**Product**
A shielded cage with built-in connector that holds two SFP transceivers, one above the other, at the front of a network switch. Switch builders need two ports in one port's width. Technicians swap modules under power.

**Volume**
- 300,000 a year

**Ports (SFP standard)**
- Opening 14.00 x 8.95 mm, 48.8 mm deep. Module body 13.55 x 8.55 mm, 47.5 mm from stop to rear.
- Connector face 38.4 mm behind the mouth, 11.2 mm wide, and at most 5.4 mm from the port face on the module's latch side. Card slot centred 2.75 mm from that face.
- Card 1.0 mm thick: 20 pads, ten a face, pitch 0.8 mm, faces offset 0.4 mm.
- Latch post 0.65 mm high, 2.65 mm wide, 2.6 mm long, narrowing rearward, 2.5 mm behind the stop.
- Which way up each port takes its module is free.

**Host**
- Board 1.5 mm or thicker, already soldered; fitting must not reheat it. One press stroke, flat tool, from above. The hole pattern is ours.
- The board ends 6 mm behind the mouth.
- Panel cut-out 15.6 x 23.4 mm, 4.3 mm behind the mouth, its lower edge 0.3 mm below the board's top. The cage must ground to all four sides with the panel 0.15 mm off centre.

**Limits**
- 70 mm long, 18 mm wide, 26 mm above the board, 4 mm below its top
- 25 g

**Performance**
- A latched module holds against a 90 N pull.
- Insertion 18 N at most and withdrawal 12.5 N at most, not counting the ejecting push.
- A released module is pushed outward with 11.5 to 22 N.
- 0.5 A a contact, less than 30 °C rise
- Transmit and receive pairs: 100 ohm

**Environment**
- -55 to 85 °C
- Each module gives off up to 1 W, in air at 1.5 m/s. Air holes 3 mm across at most.

## Design

**What the cut-out leaves**

The panel sets the height. Its cut-out is 23.4 mm high, and I want 0.55 mm all round for springy grounding fingers, so the body at the mouth can be 22.3 mm. Two ports take 17.9, and a floor and a roof of 0.25 mm sheet take 0.5. That leaves 3.9 mm between the ports.

A cast zinc shell is the first alternative. With 0.8 mm walls it would be 14.0 + 1.6 = 15.6 mm wide, which fills the cut-out and leaves no room for fingers. Its roughly 4,000 mm² of wall would also weigh 4,000 x 0.8 x 0.0066 = 21 g, nearly the whole allowance. The same area in 0.25 mm nickel silver is under 9 g. Nickel silver is springy enough for fingers and pins, and its cut edges need no plating.

**Two latches in 3.9 mm**

Each module is held by a sprung tongue with a hole for its post. If both modules go in the same way up, the lower tongue has to stand in the floor, where the middle grounding finger belongs, and the two latches need different plates. I turn the lower module over, so that both posts face the middle. One latch plate, used twice back to back, then serves both ports.

A single shared plate fails. A post pushes its tongue 0.65 mm below the port's face, and the tongue's curled lip hangs about 1.2 mm lower still, so from a 0.3 mm plate it would enter the other port. Two plates with 3.3 mm between them give both tongues room. With both modules passing their latches at once, I estimate about 0.2 mm between the lips.

The plates are phosphor bronze, 0.3 mm thick, nickel plated. Each tongue is 5.0 mm wide at the tip and 6.0 at the root, and rises 0.77 mm into the port. The front edge of its hole is 2.35 mm behind the mouth, 0.15 ahead of the post's face. Beside the hole, 90 N gives 90 / ((5.0 - 3.43) x 0.3) = 191 MPa against a yield of about 550. Four tabs on each plate pass through slits in the walls and are bent over. If all four share the pull, their edges press on the slits with 90 / (4 x 0.25 x 0.3) = 300 MPa. The first to touch will bed in a little.

A comb of five fingers at the plate's rear wipes the module's body and grounds it.

**Forty contacts from card to board**

The upper card sits 16.1 mm above the board, so its contacts are long. Loose contacts pushed into one block would leave drops of up to 17 mm to be held straight while their tails are pressed in. Instead I mould four contacts into a thin plate, a wafer, and stack ten wafers on the 0.8 mm pitch. The beams step 0.2 mm aside, to opposite sides above and below the card, which gives the 0.4 mm offset.

With tails in line across the stack, 0.55 mm holes on a 0.8 mm pitch would leave 0.25 mm of board between them. Two kinds of wafer, with tails 1.25 mm apart along the cage, put neighbouring holes 1.48 mm apart and leave 0.93 mm.

Each contact is cut from 0.25 mm phosphor bronze, with its beam bending in the plane of the strip. The beam is 10 mm long from wafer to contact point and tapers from 0.7 to 0.5 mm deep. The card lifts it 0.38 mm. Taking 0.6 mm as the mean depth, the force is 3 x 110,000 x 0.0045 x 0.38 / 10³, or about 0.6 N. Stress at the root is 6 x 0.6 x 10 / (0.25 x 0.7²) = 294 MPa, with higher local peaks.

The wafers push from behind into a housing that also forms the card slots. Both are PPS with 40% glass, which suits the temperature range and thin walls. Pegs locate each wafer in the housing's front, and a latch arm holds it at the top.

**Pushing the module out**

Only 1.3 mm separates a seated module's rear from the housing's main body. Four small coils would need four sunk guides. One bent strip in a shallow bay on each side serves both ports instead: 301 stainless spring steel, 1.7 x 0.38 mm, with a leg for each port. At 8.3 N a leg, a latched module feels 16.6 N.

Pushed home to its stop, the longest module bends the legs 0.15 mm further, to about 11 N each. Where the loop turns over, 4.3 mm from the knee, that makes 6 x 11 x 4.3 / (1.7 x 0.38²) = 1,156 MPa, and about a tenth more on the inside of the bend. So the strip is ordered with a yield of at least 1,300 MPa. That is only 2% above an estimate, so the peak must be worked out closely before the grade is fixed.

**Standing on the board**

Solder is ruled out, so the shell has 15 needle-eye pins and the contacts have 40 smaller ones. A shell pin is 1.25 mm wide. Its 0.25 mm thick strip finds 1.02 mm across a 1.05 mm hole, so the eye closes by 0.23. The tails close by 0.16 in the same way. Roof, walls, housing and wafers carry the tool's force down to the eyes. The floor is a separate piece, because the latch plates enter from below. Its three pins are plain and slip in without force.

**How the pieces are made**

At 300,000 cages a year, and 12 million contacts, every metal piece justifies a progressive die. That asks for one thickness per piece, reliefs beside bends, and inside radii of 0.25 mm in the shell, 0.6 or more in the latch plate and 1.4 in the hard spring strip. The contacts are gold plated over nickel. The housing is injection moulded with a core, a cavity and four slides, with half a degree of draft on the core. The wafers are moulded over their contacts, with windows where the tool grips the strips. Nothing is bought finished.

**Assembly**

1. Mould the wafers over their contacts and push them into the housing, the two kinds in turn.
2. Press the two ejecting springs into its sides.
3. Spring the shell's walls apart, let in the latch plates' straight tabs and bend them over.
4. Push the connector up into the shell and bend the remaining lances in beside its side rails and springs.
5. Snap the floor on, fold two wall tabs under it at the mouth, then gauge the ports and test continuity.

**Check against the brief**

The model below still lacks the changes asked for under 100 ohm and the weak spots, and it can't be released until they are in.

- Size: met, against 70, 18, 26 and 4 mm. It is 63.55 mm long with the rear wall's boss, 16.2 wide over the housing's lugs, 23.3 above the board over the roof fingers, and 3.6 below.
- Mass: met, at about 20 g of 25 (shell 8, floor and latch plates 4, plastics 6, contacts and springs 2).
- Ports: met. The module has about 0.2 mm of play a side, and 1.3 mm remains behind it. The connector's face is 38.4 mm behind the mouth and reaches 4.9 from the port's face, of 5.4 allowed.
- Panel: met at nominal sizes. The 16 fingers stand 0.79 mm proud and are pressed 0.24, or 0.09 to 0.39 with the panel 0.15 aside. The low end leaves little for tolerances, so those of fingers and cut-out must be added up, and contact there is to be tested.
- 90 N pull: not yet shown. The mean stresses above are under yield, with local yielding at the hole's corners, but the bar ahead of the hole also bends, and that has to be worked out. The pins' grip in the board is to be tested.
- Insertion and withdrawal: to be tested. Steady contact friction is 20 x 0.6 x 0.3 = 3.6 N. With lead-in, comb and tongue I estimate 11.5 N in and 6.5 N out.
- Ejecting push: met by estimate, but only for a spring true to size. A 0.35 mm strip would give 13 N on a nominal latched module, but only 10.7 N on the shortest. The 0.38 mm strip gives 10.7 x (0.38 / 0.35)³ = 13.7 N there and 16.6 N on a nominal module. If the longest lies as far above nominal, it feels (13 + 2.3) x 1.28 = 19.6 N, still under 22. A knee 0.14 mm out of place shifts this by 0.14 x 16.6 = 2.3 N, which uses up the room at the low end, so the spring's tolerances must be settled before release.
- Current: to be tested. The longest contact is about 26 milliohms, so 0.5 A makes 6.5 mW, and I estimate a rise of about 2 °C.
- 100 ohm: missed locally. Where the resin closes round the beams' roots, I estimate 56 ohm over 1.5 mm. The wafers' resin has to be thinned or opened there over the strips' flat sides, but must still hold their edges up to the front, or the beams grow longer and press less; how far must be worked out for the pairs, and weighed against the grip it leaves on the beams. The effect on the signal is to be tested.
- Air holes: met, at 2 mm of 3. The openings round the fingers and lances are longer, so shielding is to be tested.
- Module heat and the temperature range: to be tested.
- Press fitting without heat: needle eyes need none, and one stroke serves if the flat tool stops behind the roof's fingers; the seating force is to be tested, and the walls' safety from buckling under it calculated.

Three weak spots remain open. A card hard against its slot's wall takes some beams close to yield; their peak stress must be calculated, and slot or beams altered to suit. A module lifted to the far side of its port can lose touch with the comb, and feels little more than 1 N from its latch; the comb rises 0.33 mm and must rise more than the 0.4 of play. And if both modules are forced hard against the latch plates while the highest posts pass, the two lips can just touch, so they must reach less deep without losing their lead-in.

design.py (build123d, millimetres) builds the pieces and their assembly, and ends with product, the parts list, where each made piece names the folder of its shop programs. Its other words: bodies: what moves as one, the first standing still; joins: how the copies of a body hold; flexible: thin and springy; order: each copy with the way it comes from, and how far; show: about six seconds of the product at work; stands: false if it is held, hung or bolted down; mounted: what a wall, door or bench holds; set: formed after fitting; part_of: the larger machine; limbs: a latch, tab or flap that bends as part of its piece; yearly: how many are made in a year; spec: the ratings, loads, sizes and flows of such a product.

FILE: design.py
"""Stacked 2x1 SFP cage with its press-fit connector. The mouth faces +x, and the host board's top is z = 0 in the pieces."""
from functools import partial
from math import copysign, cos, radians, sin, tan

from build123d import *


# Shell
LENGTH, WIDTH, HEIGHT = 63.25, 14.5, 22.55
T, R, RELIEF = 0.25, 0.25, 0.3  # strip, inside bend radius, slit beside a bend
PLAY, FIT = 0.05, 0.1  # room on each side: where one piece gives way, and where neither can
PORT_W, PORT_H, PORT_DEPTH = 14.0, 8.95, 48.8  # SFP cage, INF-8074
FLOOR = 0.5  # floor of the lower port
MID = (FLOOR + HEIGHT - T) / 2  # the two ports mirror each other about this height
DECK = MID - FLOOR - PORT_H  # from there to either port
WALL_Y, INSIDE, EAVES, REAR = (WIDTH - T) / 2, PORT_W / 2 - PLAY, HEIGHT - T - R, T + PLAY
CORNER_X, CORNER_Y, CORNER_Z = 1.8, 5.7, 21.3  # notches where the folds meet
VENT_D, VENT_X, VENT_PITCH, ROOF_ROW, SIDE_ROW = 2.0, 6.4, 9.0, 4.0, 6.45
VENTS = [VENT_X + k * VENT_PITCH for k in range(6)]
BETWEEN = [x + VENT_PITCH / 2 for x in VENTS[:-1]]
BOSS_L, BOSS_W, BOSS_H, BOSS_R = 8.0, 2.4, 0.3, 1.0  # stiffens the rear wall
FINGER_W, FINGER_SLIT, FINGER_ROOT, FINGER_BOW = 1.2, 0.4, 62.5, ((15, 1.0), 2.5, (-34, 3.0), 0.25)  # 0.8 proud, for a panel cut-out of 15.6 x 23.4
SLIT_X, SLIT_L, STUB_X = 56.4, 6.35, 57.4  # each finger's tip is punched free, not sheared
ROOF_FINGERS, SIDE_FINGERS = (-4, 0, 4), [HEIGHT / 2 + z for z in (-8.75, -4.55, 0, 4.55, 8.75)]
PIN_L, PIN_W, PIN_SHOULDER, PIN_FOOT = 3.1, 1.25, 2.2, 1.5  # needle eye for a plated hole of 1.05; the foot stands on its pad
SIDE_PINS, REAR_PINS = [11.75 + 8 * k for k in range(6)], (-4, 0, 4)
LOCK_Z, LOCK_W, LOCK_LEG = 5.0, 2.0, 1.5  # tabs round the rear wall
LANCE_W, LANCE, WINDOW_L, WINDOW_R = 1.05, ((50, R), 1.3), 2.0, 0.5
RAIL_LANCE_X, RAIL_LANCE_Z, RAIL_WINDOW_H = 4.5, 2.55, 2.1
SPRING_LANCE_X, SPRING_LANCE_Z, SPRING_WINDOW_H = 16.4, 1.05, 4.0
CATCH_W, CATCH_Z, CATCH, SHEAR = 1.8, 2.25, ((17, R), 1.45), 0.01  # lanced without a slit, so that a web stays beside the vent

# Bottom plate
EARS = [(SIDE_PINS[k] + SIDE_PINS[k + 1]) / 2 for k in (2, 4)]
EAR_W, EAR_FOOT, EAR_TOP, EAR_R, EAR_BAY = 3.7, 0.3, 5.6, 0.35, 10.6
EAR_WINDOW_W, EAR_WINDOW_H, EAR_WINDOW_Z = 2.2, 1.9, 2.9
LEG_W, LEG_SLIT, LEG_SLIT_L = 1.2, 0.45, 0.95
LEG_ROOT, LEG_ANGLE = 5.6, 20  # the ear hangs on its middle leg
FLOOR_PINS, FLOOR_PIN_X, PIN_WINDOW = (-1.4, 1.4), 26.1, (4.4, 2.2)
EMI_PIN_W = 0.8  # the floor's pins are plain, and enter holes of 1.05 without force
KEY_X, KEY_W, KEY_FOLD = 58.3, 3.8, ((90, R), 1.0)  # a tab of each wall carries the floor at the mouth

# Divider plate
PLATE_T, PLATE_X, BAR_L = 0.3, 25.1, 2.6
PLATE_Z = DECK - PLATE_T / 2
PLATE_VENTS = [(x, y) for x in BETWEEN[3:] for y in (-ROOF_ROW, ROOF_ROW)] + [(VENTS[4], 0)]
STRAP_W, STRAP_R = 0.8, DECK / 2 - PLATE_T
TABS = {-1: ((34.9, 2.0), (55.6, 1.3)), 1: ((30.5, 2.0), (51.4, 2.0))}  # side: (x, width)
TAB_FOLD, TAB_SLIT_H = ((-105, 2 * PLATE_T), 1.05), 0.45
TONGUE_W, TONGUE_SLIT = 5.0, 0.6  # SFP latch, 5.1 wide at most
TONGUE_ROOT, ROOT_W, TONGUE_TAPER = 53.8, 6.0, (55.0, 58.0)  # it widens toward its root
TONGUE = (0.7, (6.5, 2.0), 6.65, (-56.5, 0.9), 0.45)  # rises 0.8 into the port; its lip ends level with the deck, and clears the other port's as both give way
LATCH_X, LATCH_W, LATCH_R = LENGTH - 2.35, 3.8, 0.3  # takes the SFP post, 2.65 x 2.6, which stands 2.5 behind the stop
COMB_ROOT, COMB_W, COMB_PITCH, COMB = 35.6, 1.0, 1.8, (4.0, (5, 1.0), 3.7, (-30, 1.0), 0.9)

# Housing
BACK, STOP_X, FACE_X = REAR + PLAY, LENGTH - PORT_DEPTH, LENGTH - 38.4
NOSE_W, NOSE_H, NOSE_CHAMFER = 11.2, 2 * (DECK + 4.9), 0.35  # SFP connector, 38.4 behind the mouth; it passes under the module's rear shoulder
SLOT_W, SLOT_H, SLOT_DEPTH, SLOT_Z, LEAD_IN = 9.4, 1.3, 6.0, DECK + 2.75, 0.3  # SFP card slot, for a card of 1.0
PITCH, WAYS, STAGGER = 0.8, 10, 0.2  # SFP pads: the two rows lie 0.4 apart
TOP, TOP_W, SHOULDER_Z = HEIGHT - T - PLAY, 8.0, 19.4
GROOVE_W, GROOVE_OUT = 0.4, 1.5  # a groove's width, and its floor from the middle of the slot
GROOVE_L, BEAM_ROOM, FUNNEL_L, FUNNEL_ANGLE = 2.2, 2.7, 0.5, 10
LUGS, LUG_W, LUG_H, LUG_Y, LUG_CHAMFER = {-1: 9.0, 1: 2.75}, 4.8, 4.2, 8.1, 0.9
NECK_W, NECK_CROWN, LUG_GAP = 2.3, 0.5, 0.75  # behind the lug's head
POSTS, POST_D, POST_L, POST_TIP = {-1: 9.6, 1: 2.05}, 1.8, 3.6, 0.45
DRAFT, WALL, FACE_WALL, GUIDE_RIBS, LATCH_WINDOW = 0.5, 1.0, 1.4, (1.5, MID), 2.2
RAIL_H, RIB_H, SEAT_X, SEAT_L, SEAT_H, POCKET = 3.8, 1.4, 14.82, 1.5, 2.6, 0.5
BAY_X, BAY_L, BAY_Y = 5.5, 12.0, 5.1  # each side is sunk for its kick-out spring

# Wafers and contacts
WAFER_X, WAFER_Z, WAFER_TOP, STEM_X, STEM_H = 12.0, 0.1, 20.35, FACE_X - FACE_WALL - PLAY, 3.8
TOE_Z, TOE_L, TOE_H = 2.0, 1.2, 1.6
ARM_X, ARM_L, ARM_H, BARB_L, BARB_H = 2.2, 8.0, 0.8, 1.7, 0.6
PEG_W, PEG_H, PEG_Z = 0.35, 0.65, 0.7
PEG_L, PEG_TAPER = 1.35, 3  # the pegs enter before the beams reach their grooves
GATE_Z, GATE_SINK = 15.0, 0.5  # the gate's stub stays clear of the rear wall
AIR_W, PINCH_PITCH, ANCHOR = 1.0, 3.3, 1.5  # windows over the traces
CONTACT_T, TRACE_W, TRACE_R = 0.25, 0.7, 0.6
BEAM_Z, HEAD_Z, POINT_Z, TIP_Z = 0.9, 0.4, 0.1, 0.6  # from the card's middle: it lifts each beam 0.38, with 0.6 N
HEAD_X, HEAD_W, POINT_X, POINT_R, TIP_X, TIP_W = 20.3, 0.5, 22.0, 0.5, 23.4, 0.2  # the bevelled tip clears its groove's floor with the card against the slot's wall
JOGGLE_X, JOGGLE_ANGLE = 14.4, 20
TAIL_X, TAIL_PITCH, TAIL_L, TAIL_W = 2.05, 1.25, 1.95, 0.65  # needle eye for a plated hole of 0.55
ROWS = [(MID + port * SLOT_Z, side) for port in (-1, 1) for side in (-1, 1)]  # (height of the card, under or over it)
WAFER_YS = [(k - (WAYS - 1) / 2) * PITCH for k in range(WAYS)]

# Kick-out spring
KICK_W, KICK_Y = 1.7, (BAY_Y + PORT_W / 2) / 2
KICK_T, KICK_FLAT, KICK_BARB, KEY_BITE = 0.38, 1.6, 0.2, 0.05
KICK_R = 1.4
KICK_BOW = ((100, KICK_R), 3.3, (-88, KICK_R), 0.4, (-88, KICK_R), 2.9, (62, KICK_R), 0.4)
KICK_LOOP = ((-83, KICK_R), 0.4, (-83, KICK_R), 2.7, (-25, KICK_R), 0.4)  # a latched module holds the knee back 1.0, with 8.3 N

REARWARD, FORWARD, UP, DOWN = (-1, 0, 0), (1, 0, 0), (0, 0, 1), (0, 0, -1)
FROM_REAR, FROM_FRONT = (Align.MIN, Align.CENTER), (Align.MAX, Align.CENTER)
FROM_BELOW, FROM_ABOVE = (Align.CENTER, Align.MIN), (Align.CENTER, Align.MAX)


def strip(start, heading, *moves, t=T):
    """Section of bent strip along its middle line: a length runs straight, (degrees, inside radius) turns left."""
    def skins(*places):
        return [[(place * Pos(0, side)).position for place in places] for side in (t / 2, -t / 2)]

    def across(place):
        return Edge.make_line(*(point for point, in skins(place)))

    at = Pos(*start) * Rot(Z=heading)
    edges = [across(at)]
    for move in moves:
        if isinstance(move, tuple):
            centre = Pos(0, copysign(move[1] + t / 2, move[0]))
            half, end = (at * centre * Rot(Z=angle) * centre.inverse() for angle in (move[0] / 2, move[0]))
            edges += [Edge.make_three_point_arc(*points) for points in skins(at, half, end)]
        else:
            end = at * Pos(move, 0)
            edges += [Edge.make_line(*points) for points in skins(at, end)]
        at = end
    face = Face(Wire([*edges, across(at)]))
    return face if face.normal_at().Z > 0 else -face


def tab(root, along, toward, width, *moves, t=T):
    """A bent tab that leaves its root along one direction and turns toward another."""
    with BuildPart() as part:
        with BuildSketch(Plane(root, x_dir=along, z_dir=Vector(along).cross(Vector(toward)))):
            add(strip((0, 0), 0, *moves, t=t))
        extrude(amount=width / 2, both=True)
    return part.part


def straight(bend, leg, t=T):
    """A tab's moves before it is bent."""
    return (radians(abs(bend[0])) * (bend[1] + t / 2) + leg,)


def joggle(offset, angle, radius, t=T):
    """The moves that step a strip aside by offset, and how far they run."""
    slant, arcs = radians(abs(angle)), 2 * radius + t
    slope = (offset - arcs * (1 - cos(slant))) / sin(slant)
    return ((angle, radius), slope, (-angle, radius)), arcs * sin(slant) + slope * cos(slant)


def upright(y):
    """Sketch plane along the cage, as seen from the near side."""
    return Plane.XZ.offset(-y)


def plain_pin(length, width):
    """Round-ended pin that hangs from the board's top."""
    with BuildSketch() as pin:
        with Locations((0, -length / 2)):
            SlotOverall(length, width, rotation=90)
        Rectangle(width, width, align=FROM_ABOVE)
    return pin.sketch


def needle_eye(length, width, top, shoulder, foot=0):
    """Press-fit pin. Its shoulder tapers from the height top and ends on the board: only neck and eye enter the hole."""
    stem, web, swell, eye = 0.56 * width, 0.31 * width, 0.42 * length, 0.28 * length
    foot = max(foot, stem)
    with BuildSketch() as pin:
        Polygon((-shoulder / 2, top), (-foot / 2, 0), (foot / 2, 0), (shoulder / 2, top), align=None)
        add(plain_pin(length, stem))
        with Locations((0, -swell)):
            Ellipse(width / 2, swell)
            Ellipse(width / 2 - web, eye, mode=Mode.SUBTRACT)
    return pin.sketch


def finger_slits():
    """The opening in which a panel finger stands."""
    with BuildSketch() as slits:
        with Locations(*[(SLIT_X + SLIT_L / 2, s * (FINGER_W + FINGER_SLIT) / 2) for s in (-1, 1)]):
            SlotOverall(SLIT_L, FINGER_SLIT)
        with Locations((STUB_X, 0)):
            Rectangle(FINGER_ROOT - STUB_X, FINGER_W, align=FROM_REAR)
    return slits.sketch


def lance_window(height, *lances):
    """A window whose front edge carries lances, with a relief beside each."""
    with BuildSketch() as window:
        with Locations((RELIEF, 0)):
            Rectangle(WINDOW_L + RELIEF, height, align=FROM_FRONT)
        fillet(window.vertices().group_by(Axis.X)[0], WINDOW_R)
        with Locations(*[(0, z) for z in lances]):
            Rectangle(RELIEF, LANCE_W, align=FROM_REAR, mode=Mode.SUBTRACT)
    return window.sketch


def neck(foot, play=0):
    """Outline of a lug's neck above the height foot, and with play, of its notch in the wall."""
    half = NECK_W / 2 + play
    with BuildSketch() as outline:
        with BuildLine():
            crown = ThreePointArc((half, LUG_H), (0, LUG_H + NECK_CROWN), (-half, LUG_H))
            Polyline(crown @ 1, (-half, foot), (half, foot), crown @ 0)
        make_face()
    return outline.sketch


def roof():
    with BuildPart() as part:
        with BuildSketch(Plane.YZ.offset(CORNER_X)):
            add(strip((WALL_Y, EAVES), 90, (90, R), PORT_W - 2 * R, (90, R)))
        extrude(amount=LENGTH - CORNER_X)
        add(tab((CORNER_X, 0, HEIGHT - T / 2), REARWARD, DOWN, 2 * CORNER_Y, CORNER_X - T - R, (90, R), EAVES - CORNER_Z))
        with BuildSketch(Plane.XY.offset(HEIGHT)):
            with Locations(*[(x, 0) for x in VENTS], *[(x, y) for x in BETWEEN for y in (-ROOF_ROW, ROOF_ROW)]):
                Circle(VENT_D / 2)
            with Locations(*[(0, y) for y in ROOF_FINGERS]):
                add(finger_slits())
        extrude(amount=-T, mode=Mode.SUBTRACT)
        add([tab((FINGER_ROOT, y, HEIGHT - T / 2), REARWARD, UP, FINGER_W, *FINGER_BOW) for y in ROOF_FINGERS])
    return part.part


def rear_wall():
    with BuildPart() as part:
        with BuildSketch(Plane.YZ):
            with Locations((0, FLOOR)):
                Rectangle(WIDTH, CORNER_Z - FLOOR, align=FROM_BELOW)
            with Locations(*[(y, 0) for y in REAR_PINS]):
                add(needle_eye(PIN_L, PIN_W, FLOOR, PIN_SHOULDER, PIN_FOOT))
            with Locations((-WIDTH / 2, LOCK_Z), (WIDTH / 2, LOCK_Z)):
                Rectangle(2 * (T + R + PLAY), LOCK_W + RELIEF, mode=Mode.SUBTRACT)
        extrude(amount=T)
        for x, mode in ((0, Mode.ADD), (T, Mode.SUBTRACT)):
            with BuildSketch(Plane.YZ.offset(x)):
                with Locations((0, MID)):
                    RectangleRounded(BOSS_L + 2 * BOSS_H, BOSS_W + 2 * BOSS_H, BOSS_R + BOSS_H)
            extrude(amount=BOSS_H, dir=REARWARD, taper=45, mode=mode)
    return part.part


def side_wall(side, staked):
    y, out, inward = side * WALL_Y, (0, side, 0), (0, -side, 0)
    lance, key = (fold if staked else straight(*fold) for fold in (LANCE, KEY_FOLD))
    lances = [(x, MID + s * z) for x, z in ((RAIL_LANCE_X, RAIL_LANCE_Z), (SPRING_LANCE_X, SPRING_LANCE_Z)) for s in (-1, 1)]
    stop = lances[1]  # the die bends this one, and the connector's rail comes up against it
    with BuildPart() as part:
        with BuildSketch(upright(y)):
            Polygon((REAR, FLOOR), (LENGTH, FLOOR), (LENGTH, EAVES), (CORNER_X, EAVES), (CORNER_X, CORNER_Z), (REAR, CORNER_Z), align=None)
            with Locations(*[(x, 0) for x in SIDE_PINS]):
                add(needle_eye(PIN_L, PIN_W, FLOOR, PIN_SHOULDER, PIN_FOOT))
        extrude(amount=T / 2, both=True)
        # Vents and windows
        with BuildSketch(upright(y)):
            with Locations(*[(x, MID + z) for x in VENTS for z in (-SIDE_ROW, SIDE_ROW)], *[(BETWEEN[k], MID) for k in (0, 2, 3)]):
                Circle(VENT_D / 2)
            with Locations((BETWEEN[1], MID), (BETWEEN[4], MID)):
                RectangleRounded(VENT_D, VENT_D, T)
            with Locations(*[(0, z) for z in SIDE_FINGERS]):
                add(finger_slits())
            with Locations(*lances[:2]):
                add(lance_window(RAIL_WINDOW_H, 0))
            with Locations((SPRING_LANCE_X, MID)):
                add(lance_window(SPRING_WINDOW_H, -SPRING_LANCE_Z, SPRING_LANCE_Z))
        # Seats of the housing, the divider plates and the ears, and reliefs at the lock tab
        with BuildSketch(upright(y)):
            with Locations((LUGS[side], 0)):
                add(neck(0, FIT))
            for level in (-1, 1):
                for x, width in TABS[side * level]:
                    with Locations((x, MID + level * (DECK + PLAY - TAB_SLIT_H / 2))):
                        Rectangle(width + 2 * FIT, TAB_SLIT_H)
            with Locations(*[(x, CATCH_Z) for x in EARS]):
                Rectangle(CATCH_W + 2 * SHEAR, straight(*CATCH)[0] + SHEAR, align=FROM_BELOW)
            with Locations(*[(REAR, LOCK_Z + s * (LOCK_W + RELIEF) / 2) for s in (-1, 1)]):
                SlotOverall(3 * RELIEF, RELIEF)
        extrude(amount=T, both=True, mode=Mode.SUBTRACT)
        add([*[tab((FINGER_ROOT, y, z), REARWARD, out, FINGER_W, *FINGER_BOW) for z in SIDE_FINGERS],
             *[tab((x, y, CATCH_Z), UP, out, CATCH_W, *CATCH) for x in EARS],
             *[tab((x, y, z), REARWARD, inward, LANCE_W, *(LANCE if (x, z) == stop else lance)) for x, z in lances],
             tab((KEY_X, y, FLOOR), DOWN, inward, KEY_W, *key),
             tab((REAR, y, LOCK_Z), REARWARD, inward, LOCK_W, REAR + PLAY - R, (90, R), LOCK_LEG)])
    return part.part


def make_shell(staked=True):
    """Roof, rear wall and sides in one sheet. Its lances are staked once the connector is in, and its keys folded once the floor is on."""
    with BuildPart() as shell:
        add([roof(), rear_wall(), side_wall(-1, staked), side_wall(1, staked)])
    return shell.part


def make_bottom_plate():
    z, heel, knee = FLOOR - T / 2, T + R, WIDTH / 2 + PLAY - R
    rear, middle = (x + T / 2 + R + RELIEF for x in (FLOOR_PIN_X, SIDE_PINS[-1]))
    step, run = joggle(FLOOR - T, -LEG_ANGLE, R)
    with BuildPart() as plate:
        with BuildSketch(Plane.XY.offset(FLOOR)):
            with Locations((rear, 0)):
                Rectangle(LENGTH - rear, WIDTH, align=FROM_REAR)
            for y in (-WIDTH / 2, WIDTH / 2):
                with Locations(*[(x, y) for x in EARS]):
                    Rectangle(EAR_BAY, WIDTH - 2 * INSIDE, mode=Mode.SUBTRACT)
                    Rectangle(LEG_W + 2 * RELIEF, WIDTH - 2 * LEG_ROOT, mode=Mode.SUBTRACT)
                with Locations((KEY_X, y)):
                    Rectangle(KEY_W + 2 * FIT, 2 * (heel + PLAY), mode=Mode.SUBTRACT)
            with Locations(*[(0, y) for y in ROOF_FINGERS]):
                add(finger_slits(), mode=Mode.SUBTRACT)
            with Locations((middle, 0)):
                RectangleRounded(*PIN_WINDOW, T, align=FROM_FRONT, mode=Mode.SUBTRACT)
        extrude(amount=-T)
        add([tab((FINGER_ROOT, y, z), REARWARD, DOWN, FINGER_W, *FINGER_BOW) for y in ROOF_FINGERS])
        # Two pins at the rear edge, and one cut from the window; their wider bends stand on the board
        for x, ys in ((rear, FLOOR_PINS), (middle, [0])):
            add([tab((x, y, z), REARWARD, DOWN, PIN_FOOT, RELIEF, (90, R)) for y in ys])
            with BuildSketch(Plane.YZ.offset(x - RELIEF - R - T)):
                with Locations(*[(y, 0) for y in ys]):
                    add(plain_pin(PIN_L, EMI_PIN_W))
            extrude(amount=T)
        # Ears: each leg steps down to stand on the board, then turns up outside the wall
        for side in (-1, 1):
            add([tab((x, side * LEG_ROOT, z), (0, side, 0), UP, LEG_W, RELIEF, *step, knee - LEG_ROOT - RELIEF - run, (90, R)) for x in EARS])
            with BuildSketch(upright(side * (knee + R + T / 2))):
                with Locations(*[(x, EAR_FOOT) for x in EARS]):
                    RectangleRounded(EAR_W, EAR_TOP - EAR_FOOT, EAR_R, align=FROM_BELOW)
                    Rectangle(LEG_W + 2 * LEG_SLIT, 2 * (heel - EAR_FOOT), mode=Mode.SUBTRACT)
                    with GridLocations(LEG_W + LEG_SLIT, 0, 2, 1):
                        SlotOverall(2 * LEG_SLIT_L, LEG_SLIT, rotation=90, mode=Mode.SUBTRACT)
                with Locations(*[(x, EAR_WINDOW_Z) for x in EARS]):
                    Rectangle(EAR_WINDOW_W, EAR_WINDOW_H, mode=Mode.SUBTRACT)
            extrude(amount=T / 2, both=True)
    return plate.part


def tongue_plan(slit=0):
    """Outline of the latch tongue, and with its slit, of the bay in which it stands."""
    root, tip = ROOT_W / 2 + slit, TONGUE_W / 2 + slit
    with BuildSketch() as plan:
        Polygon((TONGUE_ROOT, 0), (LENGTH, 0), (LENGTH, tip), (TONGUE_TAPER[1], tip), (TONGUE_TAPER[0], root), (TONGUE_ROOT, root), align=None)
        mirror(about=Plane.XZ)
    return plan.sketch


def tongue():
    """Latch tongue with its lip, and the hole for the module's post."""
    with BuildPart() as part:
        add(tab((TONGUE_ROOT, 0, PLATE_Z), FORWARD, UP, ROOT_W, *TONGUE, t=PLATE_T))
        with BuildSketch() as hole:
            Polygon((LATCH_X, -LATCH_W / 2), (LATCH_X, LATCH_W / 2), (LATCH_X - LATCH_W, 0), align=None)
            fillet(hole.vertices(), LATCH_R)
        extrude(amount=2 * DECK, mode=Mode.SUBTRACT)
        extrude(tongue_plan(), amount=2 * DECK, mode=Mode.INTERSECT)
    return part.part

def make_divider_plate(staked=True):
    """The upper plate, with z = 0 midway between the ports; the lower one is the same plate turned over."""
    front, flap = LENGTH - PLATE_T - STRAP_R - RELIEF, partial(tab, t=PLATE_T)
    straps, curl = ((TONGUE_W + STRAP_W) / 2 + TONGUE_SLIT, INSIDE - STRAP_W / 2), (RELIEF, (180, STRAP_R))
    comb, fold = [k * COMB_PITCH for k in range(-2, 3)], TAB_FOLD if staked else straight(*TAB_FOLD, PLATE_T)
    with BuildPart() as plate:
        with BuildSketch(Plane.XY.offset(DECK)):
            with Locations((PLATE_X, 0)):
                Rectangle(front - PLATE_X, 2 * INSIDE, align=FROM_REAR)
                Rectangle(COMB_ROOT - PLATE_X, len(comb) * COMB_PITCH + COMB_W / 2, align=FROM_REAR, mode=Mode.SUBTRACT)
            add(tongue_plan(TONGUE_SLIT), mode=Mode.SUBTRACT)
            with Locations(*[(TONGUE_ROOT, s * (ROOT_W + TONGUE_SLIT) / 2) for s in (-1, 1)]):
                Circle(TONGUE_SLIT / 2, mode=Mode.SUBTRACT)
            with Locations(*PLATE_VENTS):
                Circle(VENT_D / 2, mode=Mode.SUBTRACT)
        extrude(amount=-PLATE_T)
        # Four straps curl under to one bar, and all rest on the other plate's; two straps stop just short of the bar
        add([flap((front, y, PLATE_Z), FORWARD, DOWN, STRAP_W, *curl, RELIEF) for y in straps])
        add([flap((front, -y, PLATE_Z), FORWARD, DOWN, STRAP_W, *curl) for y in straps])
        with Locations((front - BAR_L / 2, 0, PLATE_T / 2)):
            Box(BAR_L, 2 * INSIDE, PLATE_T)
        # Latch and grounding comb
        add([tongue(), *[flap((COMB_ROOT, y, PLATE_Z), REARWARD, UP, COMB_W, *COMB) for y in comb]])
        # Tabs, bent over outside the walls
        add([flap((x, side * INSIDE, PLATE_Z), (0, side, 0), UP, width, PLAY, *fold) for side in TABS for x, width in TABS[side]])
    return plate.part


def wafer_room():
    """The housing's inside: drafted pockets for the stems, beams, toes and plates, ribs that guide the stack, and a funnel for each beam."""
    width, end = WAYS * PITCH + 2 * FIT, STEM_X + PLAY
    steps = ((end, MID, STEM_H + 2 * FIT), *[(FACE_X - GROOVE_L, MID + z, BEAM_ROOM) for z in (-SLOT_Z, SLOT_Z)],
             (FACE_X - SLOT_DEPTH - WALL, MID, 2 * SLOT_Z), (WAFER_X + TOE_L + FIT, TOE_Z, TOE_H + 2 * PLAY), (WAFER_X + PLAY, 0, 2 * (WAFER_TOP + PLAY)))
    with BuildPart() as room:
        for x, z, height in steps:
            with BuildSketch(Plane.YZ.offset(x)):
                with Locations((0, z)):
                    Rectangle(width + 2 * (end - x) * tan(radians(DRAFT)), height)
            extrude(amount=x, dir=REARWARD, taper=-DRAFT)
        with Locations(*[(0, s * (width + WALL) / 2, z) for s in (-1, 1) for z in GUIDE_RIBS]):
            Box(2 * (WAFER_X + PLAY), WALL, WALL, mode=Mode.SUBTRACT)
        with BuildSketch(Plane.YZ.offset(FACE_X - GROOVE_L)):
            with Locations(*[(y - side * STAGGER, z + side * (BEAM_ROOM + SLOT_H) / 4) for z, side in ROWS for y in WAFER_YS]):
                Rectangle(GROOVE_W + 2 * FUNNEL_L * tan(radians(FUNNEL_ANGLE)), (BEAM_ROOM - SLOT_H) / 2)
        extrude(amount=FUNNEL_L, taper=FUNNEL_ANGLE)
        split(bisect_by=Plane.XY)
    return room.part


def lug_block(side):
    with BuildPart() as block:
        with BuildSketch(upright(side * BAY_Y)) as outline:
            with Locations((LUGS[side], 0)):
                Rectangle(LUG_W, LUG_H, align=FROM_BELOW)
            chamfer(outline.vertices().group_by(Axis.Y)[-1].sort_by(Axis.X)[-1], LUG_CHAMFER)
        extrude(amount=LUG_Y - BAY_Y, dir=(0, side, 0))
    return block.part


def lug_grooves(side):
    """The grooves beside a lug's neck, which take the wall."""
    with BuildPart() as grooves:
        with BuildSketch(Plane.XY.offset(LUG_H)):
            with Locations((LUGS[side], side * (WIDTH / 2 + PLAY - LUG_GAP / 2))), GridLocations(NECK_W + LUG_W, 0, 2, 1):
                Rectangle(LUG_W, LUG_GAP)
        extrude(amount=LUG_H, dir=DOWN, taper=-DRAFT)
        add(lug_block(side), mode=Mode.INTERSECT)
    return grooves.part


def make_housing():
    face = Plane.YZ.offset(FACE_X)
    with BuildPart() as housing:
        # Body and nose
        with BuildSketch(Plane.YZ.offset(BACK)):
            Polygon((0, 0), (NOSE_W / 2, 0), (NOSE_W / 2, SHOULDER_Z), (TOP_W / 2, TOP), (0, TOP), align=None)
            mirror(about=Plane.YZ)
        extrude(amount=STOP_X - BACK)
        with BuildSketch(Plane.XZ) as nose:
            with Locations((STOP_X, MID)):
                Trapezoid(NOSE_H + 2 * PLAY, FACE_X - STOP_X, 90 - DRAFT, rotation=-90, align=FROM_BELOW)
            chamfer(nose.vertices().group_by(Axis.X)[-1], NOSE_CHAMFER)
        extrude(amount=NOSE_W / 2, both=True)
        fillet(housing.edges().filter_by(Axis.Y).filter_by_position(Axis.X, STOP_X - PLAY, STOP_X + PLAY).sort_by(Axis.Z)[1:3], WALL / 2)
        for side in (-1, 1):
            y, out, seat = side * BAY_Y, (0, side, 0), SEAT_X - SEAT_L
            with BuildSketch(upright(y)):
                with Locations((BAY_X, MID)):
                    Rectangle(BAY_L, 2 * MID, align=FROM_REAR)
            extrude(amount=WALL, dir=out, mode=Mode.SUBTRACT)
            # Rail for the lances; it runs on as a rib to the seat of the kick-out spring, whose barbed key is pressed into the pocket
            with BuildSketch(upright(y).shift_origin((0, y, MID))):
                Polygon((BACK, 0), (SEAT_X, 0), (SEAT_X, SEAT_H / 2), (seat, SEAT_H / 2), (seat - WALL, RIB_H / 2),
                        (BAY_X + WALL, RIB_H / 2), (BAY_X, RAIL_H / 2), (BACK, RAIL_H / 2), align=None)
                mirror(about=Plane.XZ)
                with Locations(((BACK + BAY_X) / 2, 0)):
                    RectangleRounded(BAY_X - BACK - 2 * WALL, RAIL_H - 2 * WALL, WALL / 2, mode=Mode.SUBTRACT)
            extrude(amount=INSIDE - BAY_Y, dir=out)
            with Locations((SEAT_X + KICK_T / 2, y, MID)):
                Box(KICK_T, 2 * POCKET, SEAT_H, mode=Mode.SUBTRACT)
            # Lug with its crowned neck, and the post under it
            add(lug_block(side) - lug_grooves(side))
            with BuildSketch(upright(y)):
                with Locations((LUGS[side], 0)):
                    add(neck(LUG_H - PLAY))
            extrude(amount=WIDTH / 2 + PLAY - BAY_Y, dir=out)
            with BuildSketch(Plane.XY):
                with Locations((POSTS[side], side * NOSE_W / 2)):
                    Circle(POST_D / 2)
            extrude(amount=POST_L, dir=DOWN, taper=DRAFT)
        chamfer(housing.edges().group_by(Axis.Z)[0], POST_TIP)
        # Room for the wafers, and the window for their latches
        add(wafer_room(), mode=Mode.SUBTRACT)
        with BuildSketch(Plane.XY.offset(WAFER_TOP)):
            with Locations((ARM_X - FIT, 0)):
                Rectangle(LATCH_WINDOW, NOSE_W, align=FROM_REAR)
        extrude(amount=TOP - WAFER_TOP, mode=Mode.SUBTRACT)
        # Card slots with their lead-ins and room for a long module, windows for the wafers' pegs, and a groove for each beam
        for grow, depth, taper in ((PLAY, SLOT_DEPTH + 2 * FIT, DRAFT), (2 * LEAD_IN, LEAD_IN, 45)):
            with BuildSketch(face):
                with Locations((0, MID - SLOT_Z), (0, MID + SLOT_Z)):
                    Rectangle(SLOT_W + grow, SLOT_H + grow)
            extrude(amount=depth, dir=REARWARD, taper=taper, mode=Mode.SUBTRACT)
        with BuildSketch(face):
            with Locations((0, MID)), GridLocations(PITCH, 2 * PEG_Z, WAYS, 2):
                Rectangle(PEG_W + 2 * PLAY, PEG_H + 2 * PLAY)
        extrude(amount=-FACE_WALL, mode=Mode.SUBTRACT)
        with BuildSketch(face):
            with Locations(*[(y - side * STAGGER, z + side * (GROOVE_OUT + PLAY) / 2) for z, side in ROWS for y in WAFER_YS]):
                Rectangle(GROOVE_W, GROOVE_OUT - PLAY)
        extrude(amount=-GROOVE_L, mode=Mode.SUBTRACT)
    return housing.part


def corner(row, kind):
    """Where a trace turns from its drop into its run. Rows count upward; kind 1 has its tails a step further forward."""
    card, side = ROWS[row]
    return TAIL_X + (2 * (len(ROWS) - 1 - row) + kind) * TAIL_PITCH, card + side * BEAM_Z


def contact(row, kind):
    """One strip from the card's pad to the board; its beam tapers from the wafer to the head."""
    (card, side), (x, z), knee = ROWS[row], corner(row, kind), TRACE_R + TRACE_W / 2
    beam = ((WAFER_X, BEAM_Z - TRACE_W / 2), (HEAD_X, HEAD_Z), (POINT_X, POINT_Z), (TIP_X - TIP_W, TIP_Z),
            (TIP_X, TIP_Z + TIP_W), (POINT_X, POINT_Z + HEAD_W), (HEAD_X, HEAD_Z + HEAD_W), (WAFER_X, BEAM_Z + TRACE_W / 2))
    step, _ = joggle(STAGGER, -side * JOGGLE_ANGLE, 2 * CONTACT_T, CONTACT_T)
    with BuildPart() as part:
        with BuildSketch(Plane.XZ) as blank:
            add(strip((x, WAFER_Z), 90, z - WAFER_Z - knee, (-90, TRACE_R), WAFER_X - x - knee, t=TRACE_W))
            Polygon(*[(u, card + side * v) for u, v in beam[::side]], align=None)
            fillet(blank.vertices().filter_by_position(Axis.X, POINT_X - PLAY, POINT_X + PLAY), POINT_R)
            with Locations((x, 0)):
                add(needle_eye(TAIL_L, TAIL_W, WAFER_Z, TRACE_W))
        extrude(amount=PITCH, both=True)
        with BuildSketch(Plane.XY):
            add(strip((0, 0), 0, JOGGLE_X, *step, TIP_X, t=CONTACT_T))
        extrude(amount=HEIGHT, both=True, mode=Mode.INTERSECT)
    return part.part


def lead_frame(kind):
    return [contact(row, kind) for row in range(len(ROWS))]


def wafer(kind):
    """Plate moulded over four contacts, with a stem that pegs into the housing's face, a toe below and a latch arm on top."""
    with BuildPart() as part:
        with BuildSketch(Plane.XZ) as plate:
            with Locations((BACK, WAFER_Z)):
                Rectangle(WAFER_X - BACK, WAFER_TOP - WAFER_Z, align=Align.MIN)
            with Locations((WAFER_X, MID)):
                Rectangle(STEM_X - WAFER_X, STEM_H, align=FROM_REAR)
            chamfer(plate.vertices().group_by(Axis.X)[-1] + plate.vertices().group_by(Axis.Y)[-1].sort_by(Axis.X)[-1:], LEAD_IN)
            fillet(plate.vertices().filter_by_position(Axis.X, WAFER_X - PLAY, WAFER_X + PLAY).filter_by_position(Axis.Y, MID - STEM_H, MID + STEM_H), PITCH / 2)
            with Locations((WAFER_X, TOE_Z)):
                RectangleRounded(2 * TOE_L, TOE_H, LEAD_IN)
            with Locations((BACK, GATE_Z)):
                RectangleRounded(2 * GATE_SINK, 4 * GATE_SINK, LEAD_IN, mode=Mode.SUBTRACT)
            # A heel behind the arm meets the drafted roof, so that the seating force comes down on both sides of the tails
            with Locations((BACK, WAFER_TOP)):
                Rectangle(ARM_X - BACK, 2 * (WAFER_X - ARM_X) * tan(radians(DRAFT)), align=FROM_REAR)
            with Locations((ARM_X, WAFER_TOP - ARM_H / 2)):
                Rectangle(ARM_H, 2 * ARM_H, align=FROM_FRONT, mode=Mode.SUBTRACT)
                with Locations((-ARM_H, -ARM_H)):
                    RectangleRounded(ARM_H + ARM_L, ARM_H, LEAD_IN, align=FROM_REAR, mode=Mode.SUBTRACT)
            with Locations((ARM_X, WAFER_TOP)):
                Polygon((0, 0), (BARB_L, 0), (BARB_H, BARB_H), (0, BARB_H), align=None)
            for x, z in (corner(row, kind) for row in range(len(ROWS))):
                with Locations(*[(x, k * PINCH_PITCH) for k in range(1, int((z - ANCHOR) / PINCH_PITCH) + 1)]):
                    RectangleRounded(AIR_W, AIR_W, CONTACT_T / 2, mode=Mode.SUBTRACT)
                run = WAFER_X - ANCHOR - x - TRACE_R
                if run > AIR_W:
                    with Locations((WAFER_X - ANCHOR, z)):
                        RectangleRounded(run, AIR_W, CONTACT_T / 2, align=FROM_FRONT, mode=Mode.SUBTRACT)
        extrude(amount=PITCH / 2, both=True)
        with BuildSketch(Plane.YZ.offset(STEM_X)):
            with Locations((0, MID - PEG_Z), (0, MID + PEG_Z)):
                Rectangle(PEG_W, PEG_H)
        extrude(amount=PEG_L, taper=PEG_TAPER)
        add(lead_frame(kind), mode=Mode.SUBTRACT)
    return part.part


make_wafer_a, make_wafer_b = (partial(wafer, kind) for kind in (0, 1))
make_contact_a1, make_contact_a2, make_contact_a3, make_contact_a4 = (partial(contact, row, 0) for row in range(4))
make_contact_b1, make_contact_b2, make_contact_b3, make_contact_b4 = (partial(contact, row, 1) for row in range(4))


def make_kick_out_spring():
    """One strip serves both ports: each half bows rearward, loops over and comes down as a leg, and a barbed key stands in the middle."""
    edge, tip, crest = KICK_W / 2, KICK_Y - BAY_Y + POCKET - PLAY, SEAT_H / 2 + KEY_BITE
    root, shank = edge + KICK_BARB, crest - KICK_BARB
    with BuildPart() as spring:
        with BuildSketch(Plane.XZ):
            add(strip((KICK_T / 2, 0), 90, KICK_FLAT, *KICK_BOW, *KICK_LOOP, t=KICK_T))
            mirror(about=Plane.XZ)
        extrude(amount=KICK_W / 2, both=True)
        with BuildSketch(Plane.YZ):
            Polygon((edge, 0), (tip, 0), (tip, shank), (tip - KICK_BARB, crest), (root, crest), (root, shank), (edge, shank), align=None)
            mirror(about=Plane.XZ)
        extrude(amount=KICK_T)
    return spring.part


if __name__ == "__main__":
    board = Pos(0, 0, POST_L)
    middle, over = board * Pos(0, 0, MID), Rot(X=180)
    a, b = ([board * Pos(0, y, 0) for y in WAFER_YS[kind::2]] for kind in (0, 1))
    divider, spring, seat = make_divider_plate(), make_kick_out_spring(), Pos(SEAT_X, -KICK_Y, 0)
    assembly = Compound(children=[
        board * make_shell(),  # Shell-1
        board * make_bottom_plate(),  # Bottom plate-1
        middle * divider,  # Divider plate-1
        middle * over * divider,  # Divider plate-2
        board * make_housing(),  # Housing-1
        middle * seat * spring,  # Kick-out spring-1
        middle * over * seat * spring,  # Kick-out spring-2
        *(a * make_wafer_a()),  # Wafer A
        *(a * make_contact_a1()),  # Contact A1
        *(a * make_contact_a2()),  # Contact A2
        *(a * make_contact_a3()),  # Contact A3
        *(a * make_contact_a4()),  # Contact A4
        *(b * make_wafer_b()),  # Wafer B
        *(b * make_contact_b1()),  # Contact B1
        *(b * make_contact_b2()),  # Contact B2
        *(b * make_contact_b3()),  # Contact B3
        *(b * make_contact_b4()),  # Contact B4
    ])

CONTACTS = [f"Contact {kind}{row}" for kind in "AB" for row in (1, 2, 3, 4)]
STACK = {f"Wafer {kind}-{n}": [f"Contact {kind}{row}-{n}" for row in (1, 2, 3, 4)] for n in range(1, WAYS // 2 + 1) for kind in "AB"}
DIVIDERS, SPRINGS = ["Divider plate-1", "Divider plate-2"], ["Kick-out spring-1", "Kick-out spring-2"]
PORTS, SIDES = {"upper": 1, "lower": -1}, {"near": -1, "far": 1}
LATCH_SWING, KICK_SWING = 11, 14  # degrees that clear the post, and that seat the module
LATCH_RISE = 0.7  # of the hole's front edge, while the port is empty
LOOP_X, LOOP_Z, FOOT_Z = 0.2, 9.6, 3.8  # top of a kick-out loop and foot of its leg, from the seat
LEG_BOX = {1: [[LOOP_X, -KICK_W, FOOT_Z], [3, KICK_W, MID]], -1: [[LOOP_X, -KICK_W, -MID], [3, KICK_W, -FOOT_Z]]}

product = {
    "name": "Stacked 2x1 SFP cage with connector",
    "yearly": 300000,
    "part_of": "network switch",
    "stands": False,
    "mounted": ["Shell-1", *[copy for name in STACK for copy in STACK[name]]],  # by their needle eyes, in the host's board
    "pieces": {
        "Shell": {"folder": "shell", "material": "nickel silver", "finish": "nickel silver", "set": True},
        "Bottom plate": {"folder": "bottom_plate", "material": "nickel silver", "finish": "nickel silver"},
        "Divider plate": {"folder": "divider_plate", "material": "phosphor bronze", "finish": "nickel", "set": True},
        "Kick-out spring": {"folder": "kick_out_spring", "material": "stainless spring steel 301", "finish": "stainless steel", "flexible": True},
        **{name: {"folder": name.lower().replace(" ", "_"), "material": "PPS-GF40", "finish": "black plastic"} for name in ("Housing", "Wafer A", "Wafer B")},
        **{name: {"folder": name.lower().replace(" ", "_"), "material": "phosphor bronze", "finish": "gold"} for name in CONTACTS},
    },
    "bodies": {"cage": []},
    "joins": [
        *[[name, copy, "overmould"] for name in STACK for copy in STACK[name]],
        *[[name, "Housing-1", "snap"] for name in STACK],
        *[[name, "Shell-1", "stake"] for name in DIVIDERS],  # the tabs are bent over, not upset
        *[[name, "Housing-1", "press"] for name in SPRINGS],  # barbed; the wall and two lances then shut each in
        ["Shell-1", "Housing-1", "stake"],  # lugs lie in notches, and lances are bent in beside the rails
        ["Bottom plate-1", "Shell-1", "snap"],  # by its ears; the walls' keys are then folded under it
    ],
    "limbs": [
        *[{"name": f"{port} latch", "of": copy, "box": [[TONGUE_ROOT, -ROOT_W / 2 - PLAY, DECK / 2], [LENGTH, ROOT_W / 2 + PLAY, 2 * DECK]],
           "at": [TONGUE_ROOT, 0, POST_L + MID + level * PLATE_Z], "axis": [0, level, 0], "range": [0, LATCH_SWING]}
          for (port, level), copy in zip(PORTS.items(), DIVIDERS)],
        *[{"name": f"{port} {name} kick-out", "of": copy, "box": LEG_BOX[-side * level],
           "at": [SEAT_X + LOOP_X, side * KICK_Y, POST_L + MID + level * LOOP_Z], "axis": [0, level, 0], "range": [0, KICK_SWING]}
          for port, level in PORTS.items() for (name, side), copy in zip(SIDES.items(), SPRINGS)],
    ],
    "order": [
        {"group": "connector", "steps": [
            *[{"group": name, "steps": [{"put": STACK[name][::2]}, {"put": STACK[name][1::2], "from": [0, 1, 0], "travel": 5}, {"put": [name], "from": [0, 1, 0], "travel": 5}]} for name in STACK],
            {"put": ["Housing-1"]},
            *[{"put": ["@" + name], "from": REARWARD, "travel": 26} for name in STACK],
            *[{"put": [name], "from": [0, side, 0], "travel": 5} for name, side in zip(SPRINGS, SIDES.values())]]},
        {"put": ["Shell-1"]},
        # Each plate goes in tilted, one edge's straight tabs first, with the walls sprung 1.2 outward
        *[{"put": [name], "from": DOWN, "travel": 20} for name in DIVIDERS],
        {"put": ["@connector"], "from": DOWN, "travel": 28},
        {"put": ["Bottom plate-1"], "from": DOWN, "travel": 10},
    ],
    "show": [{"move": {f"{port} latch": latch * LATCH_SWING, **{f"{port} {name} kick-out": kick * KICK_SWING for name in SIDES}}, "seconds": 0.75}
             for port in PORTS for latch, kick in ((1, 1), (0.55, 1), (1, 1), (0, 0))],
    "spec": {
        "grams": 20,
        "celsius": [-55, 85],
        "mates": [["Shell-1", "SFP cage"]],
        # A latched module's post pulls on the front edge of the tongue's hole
        "loads": [{"on": DIVIDERS[0], "newtons": 90, "way": FORWARD, "at": [LATCH_X, 0, POST_L + MID + PLATE_Z + LATCH_RISE]}],
        "amps": {f"{name}-1": 0.5 for name in CONTACTS},
        "air": {"in": FORWARD, "watts": 2, "rise": 15, "m_s": 1.5},  # the two modules' heat, in the host's air
    },
}
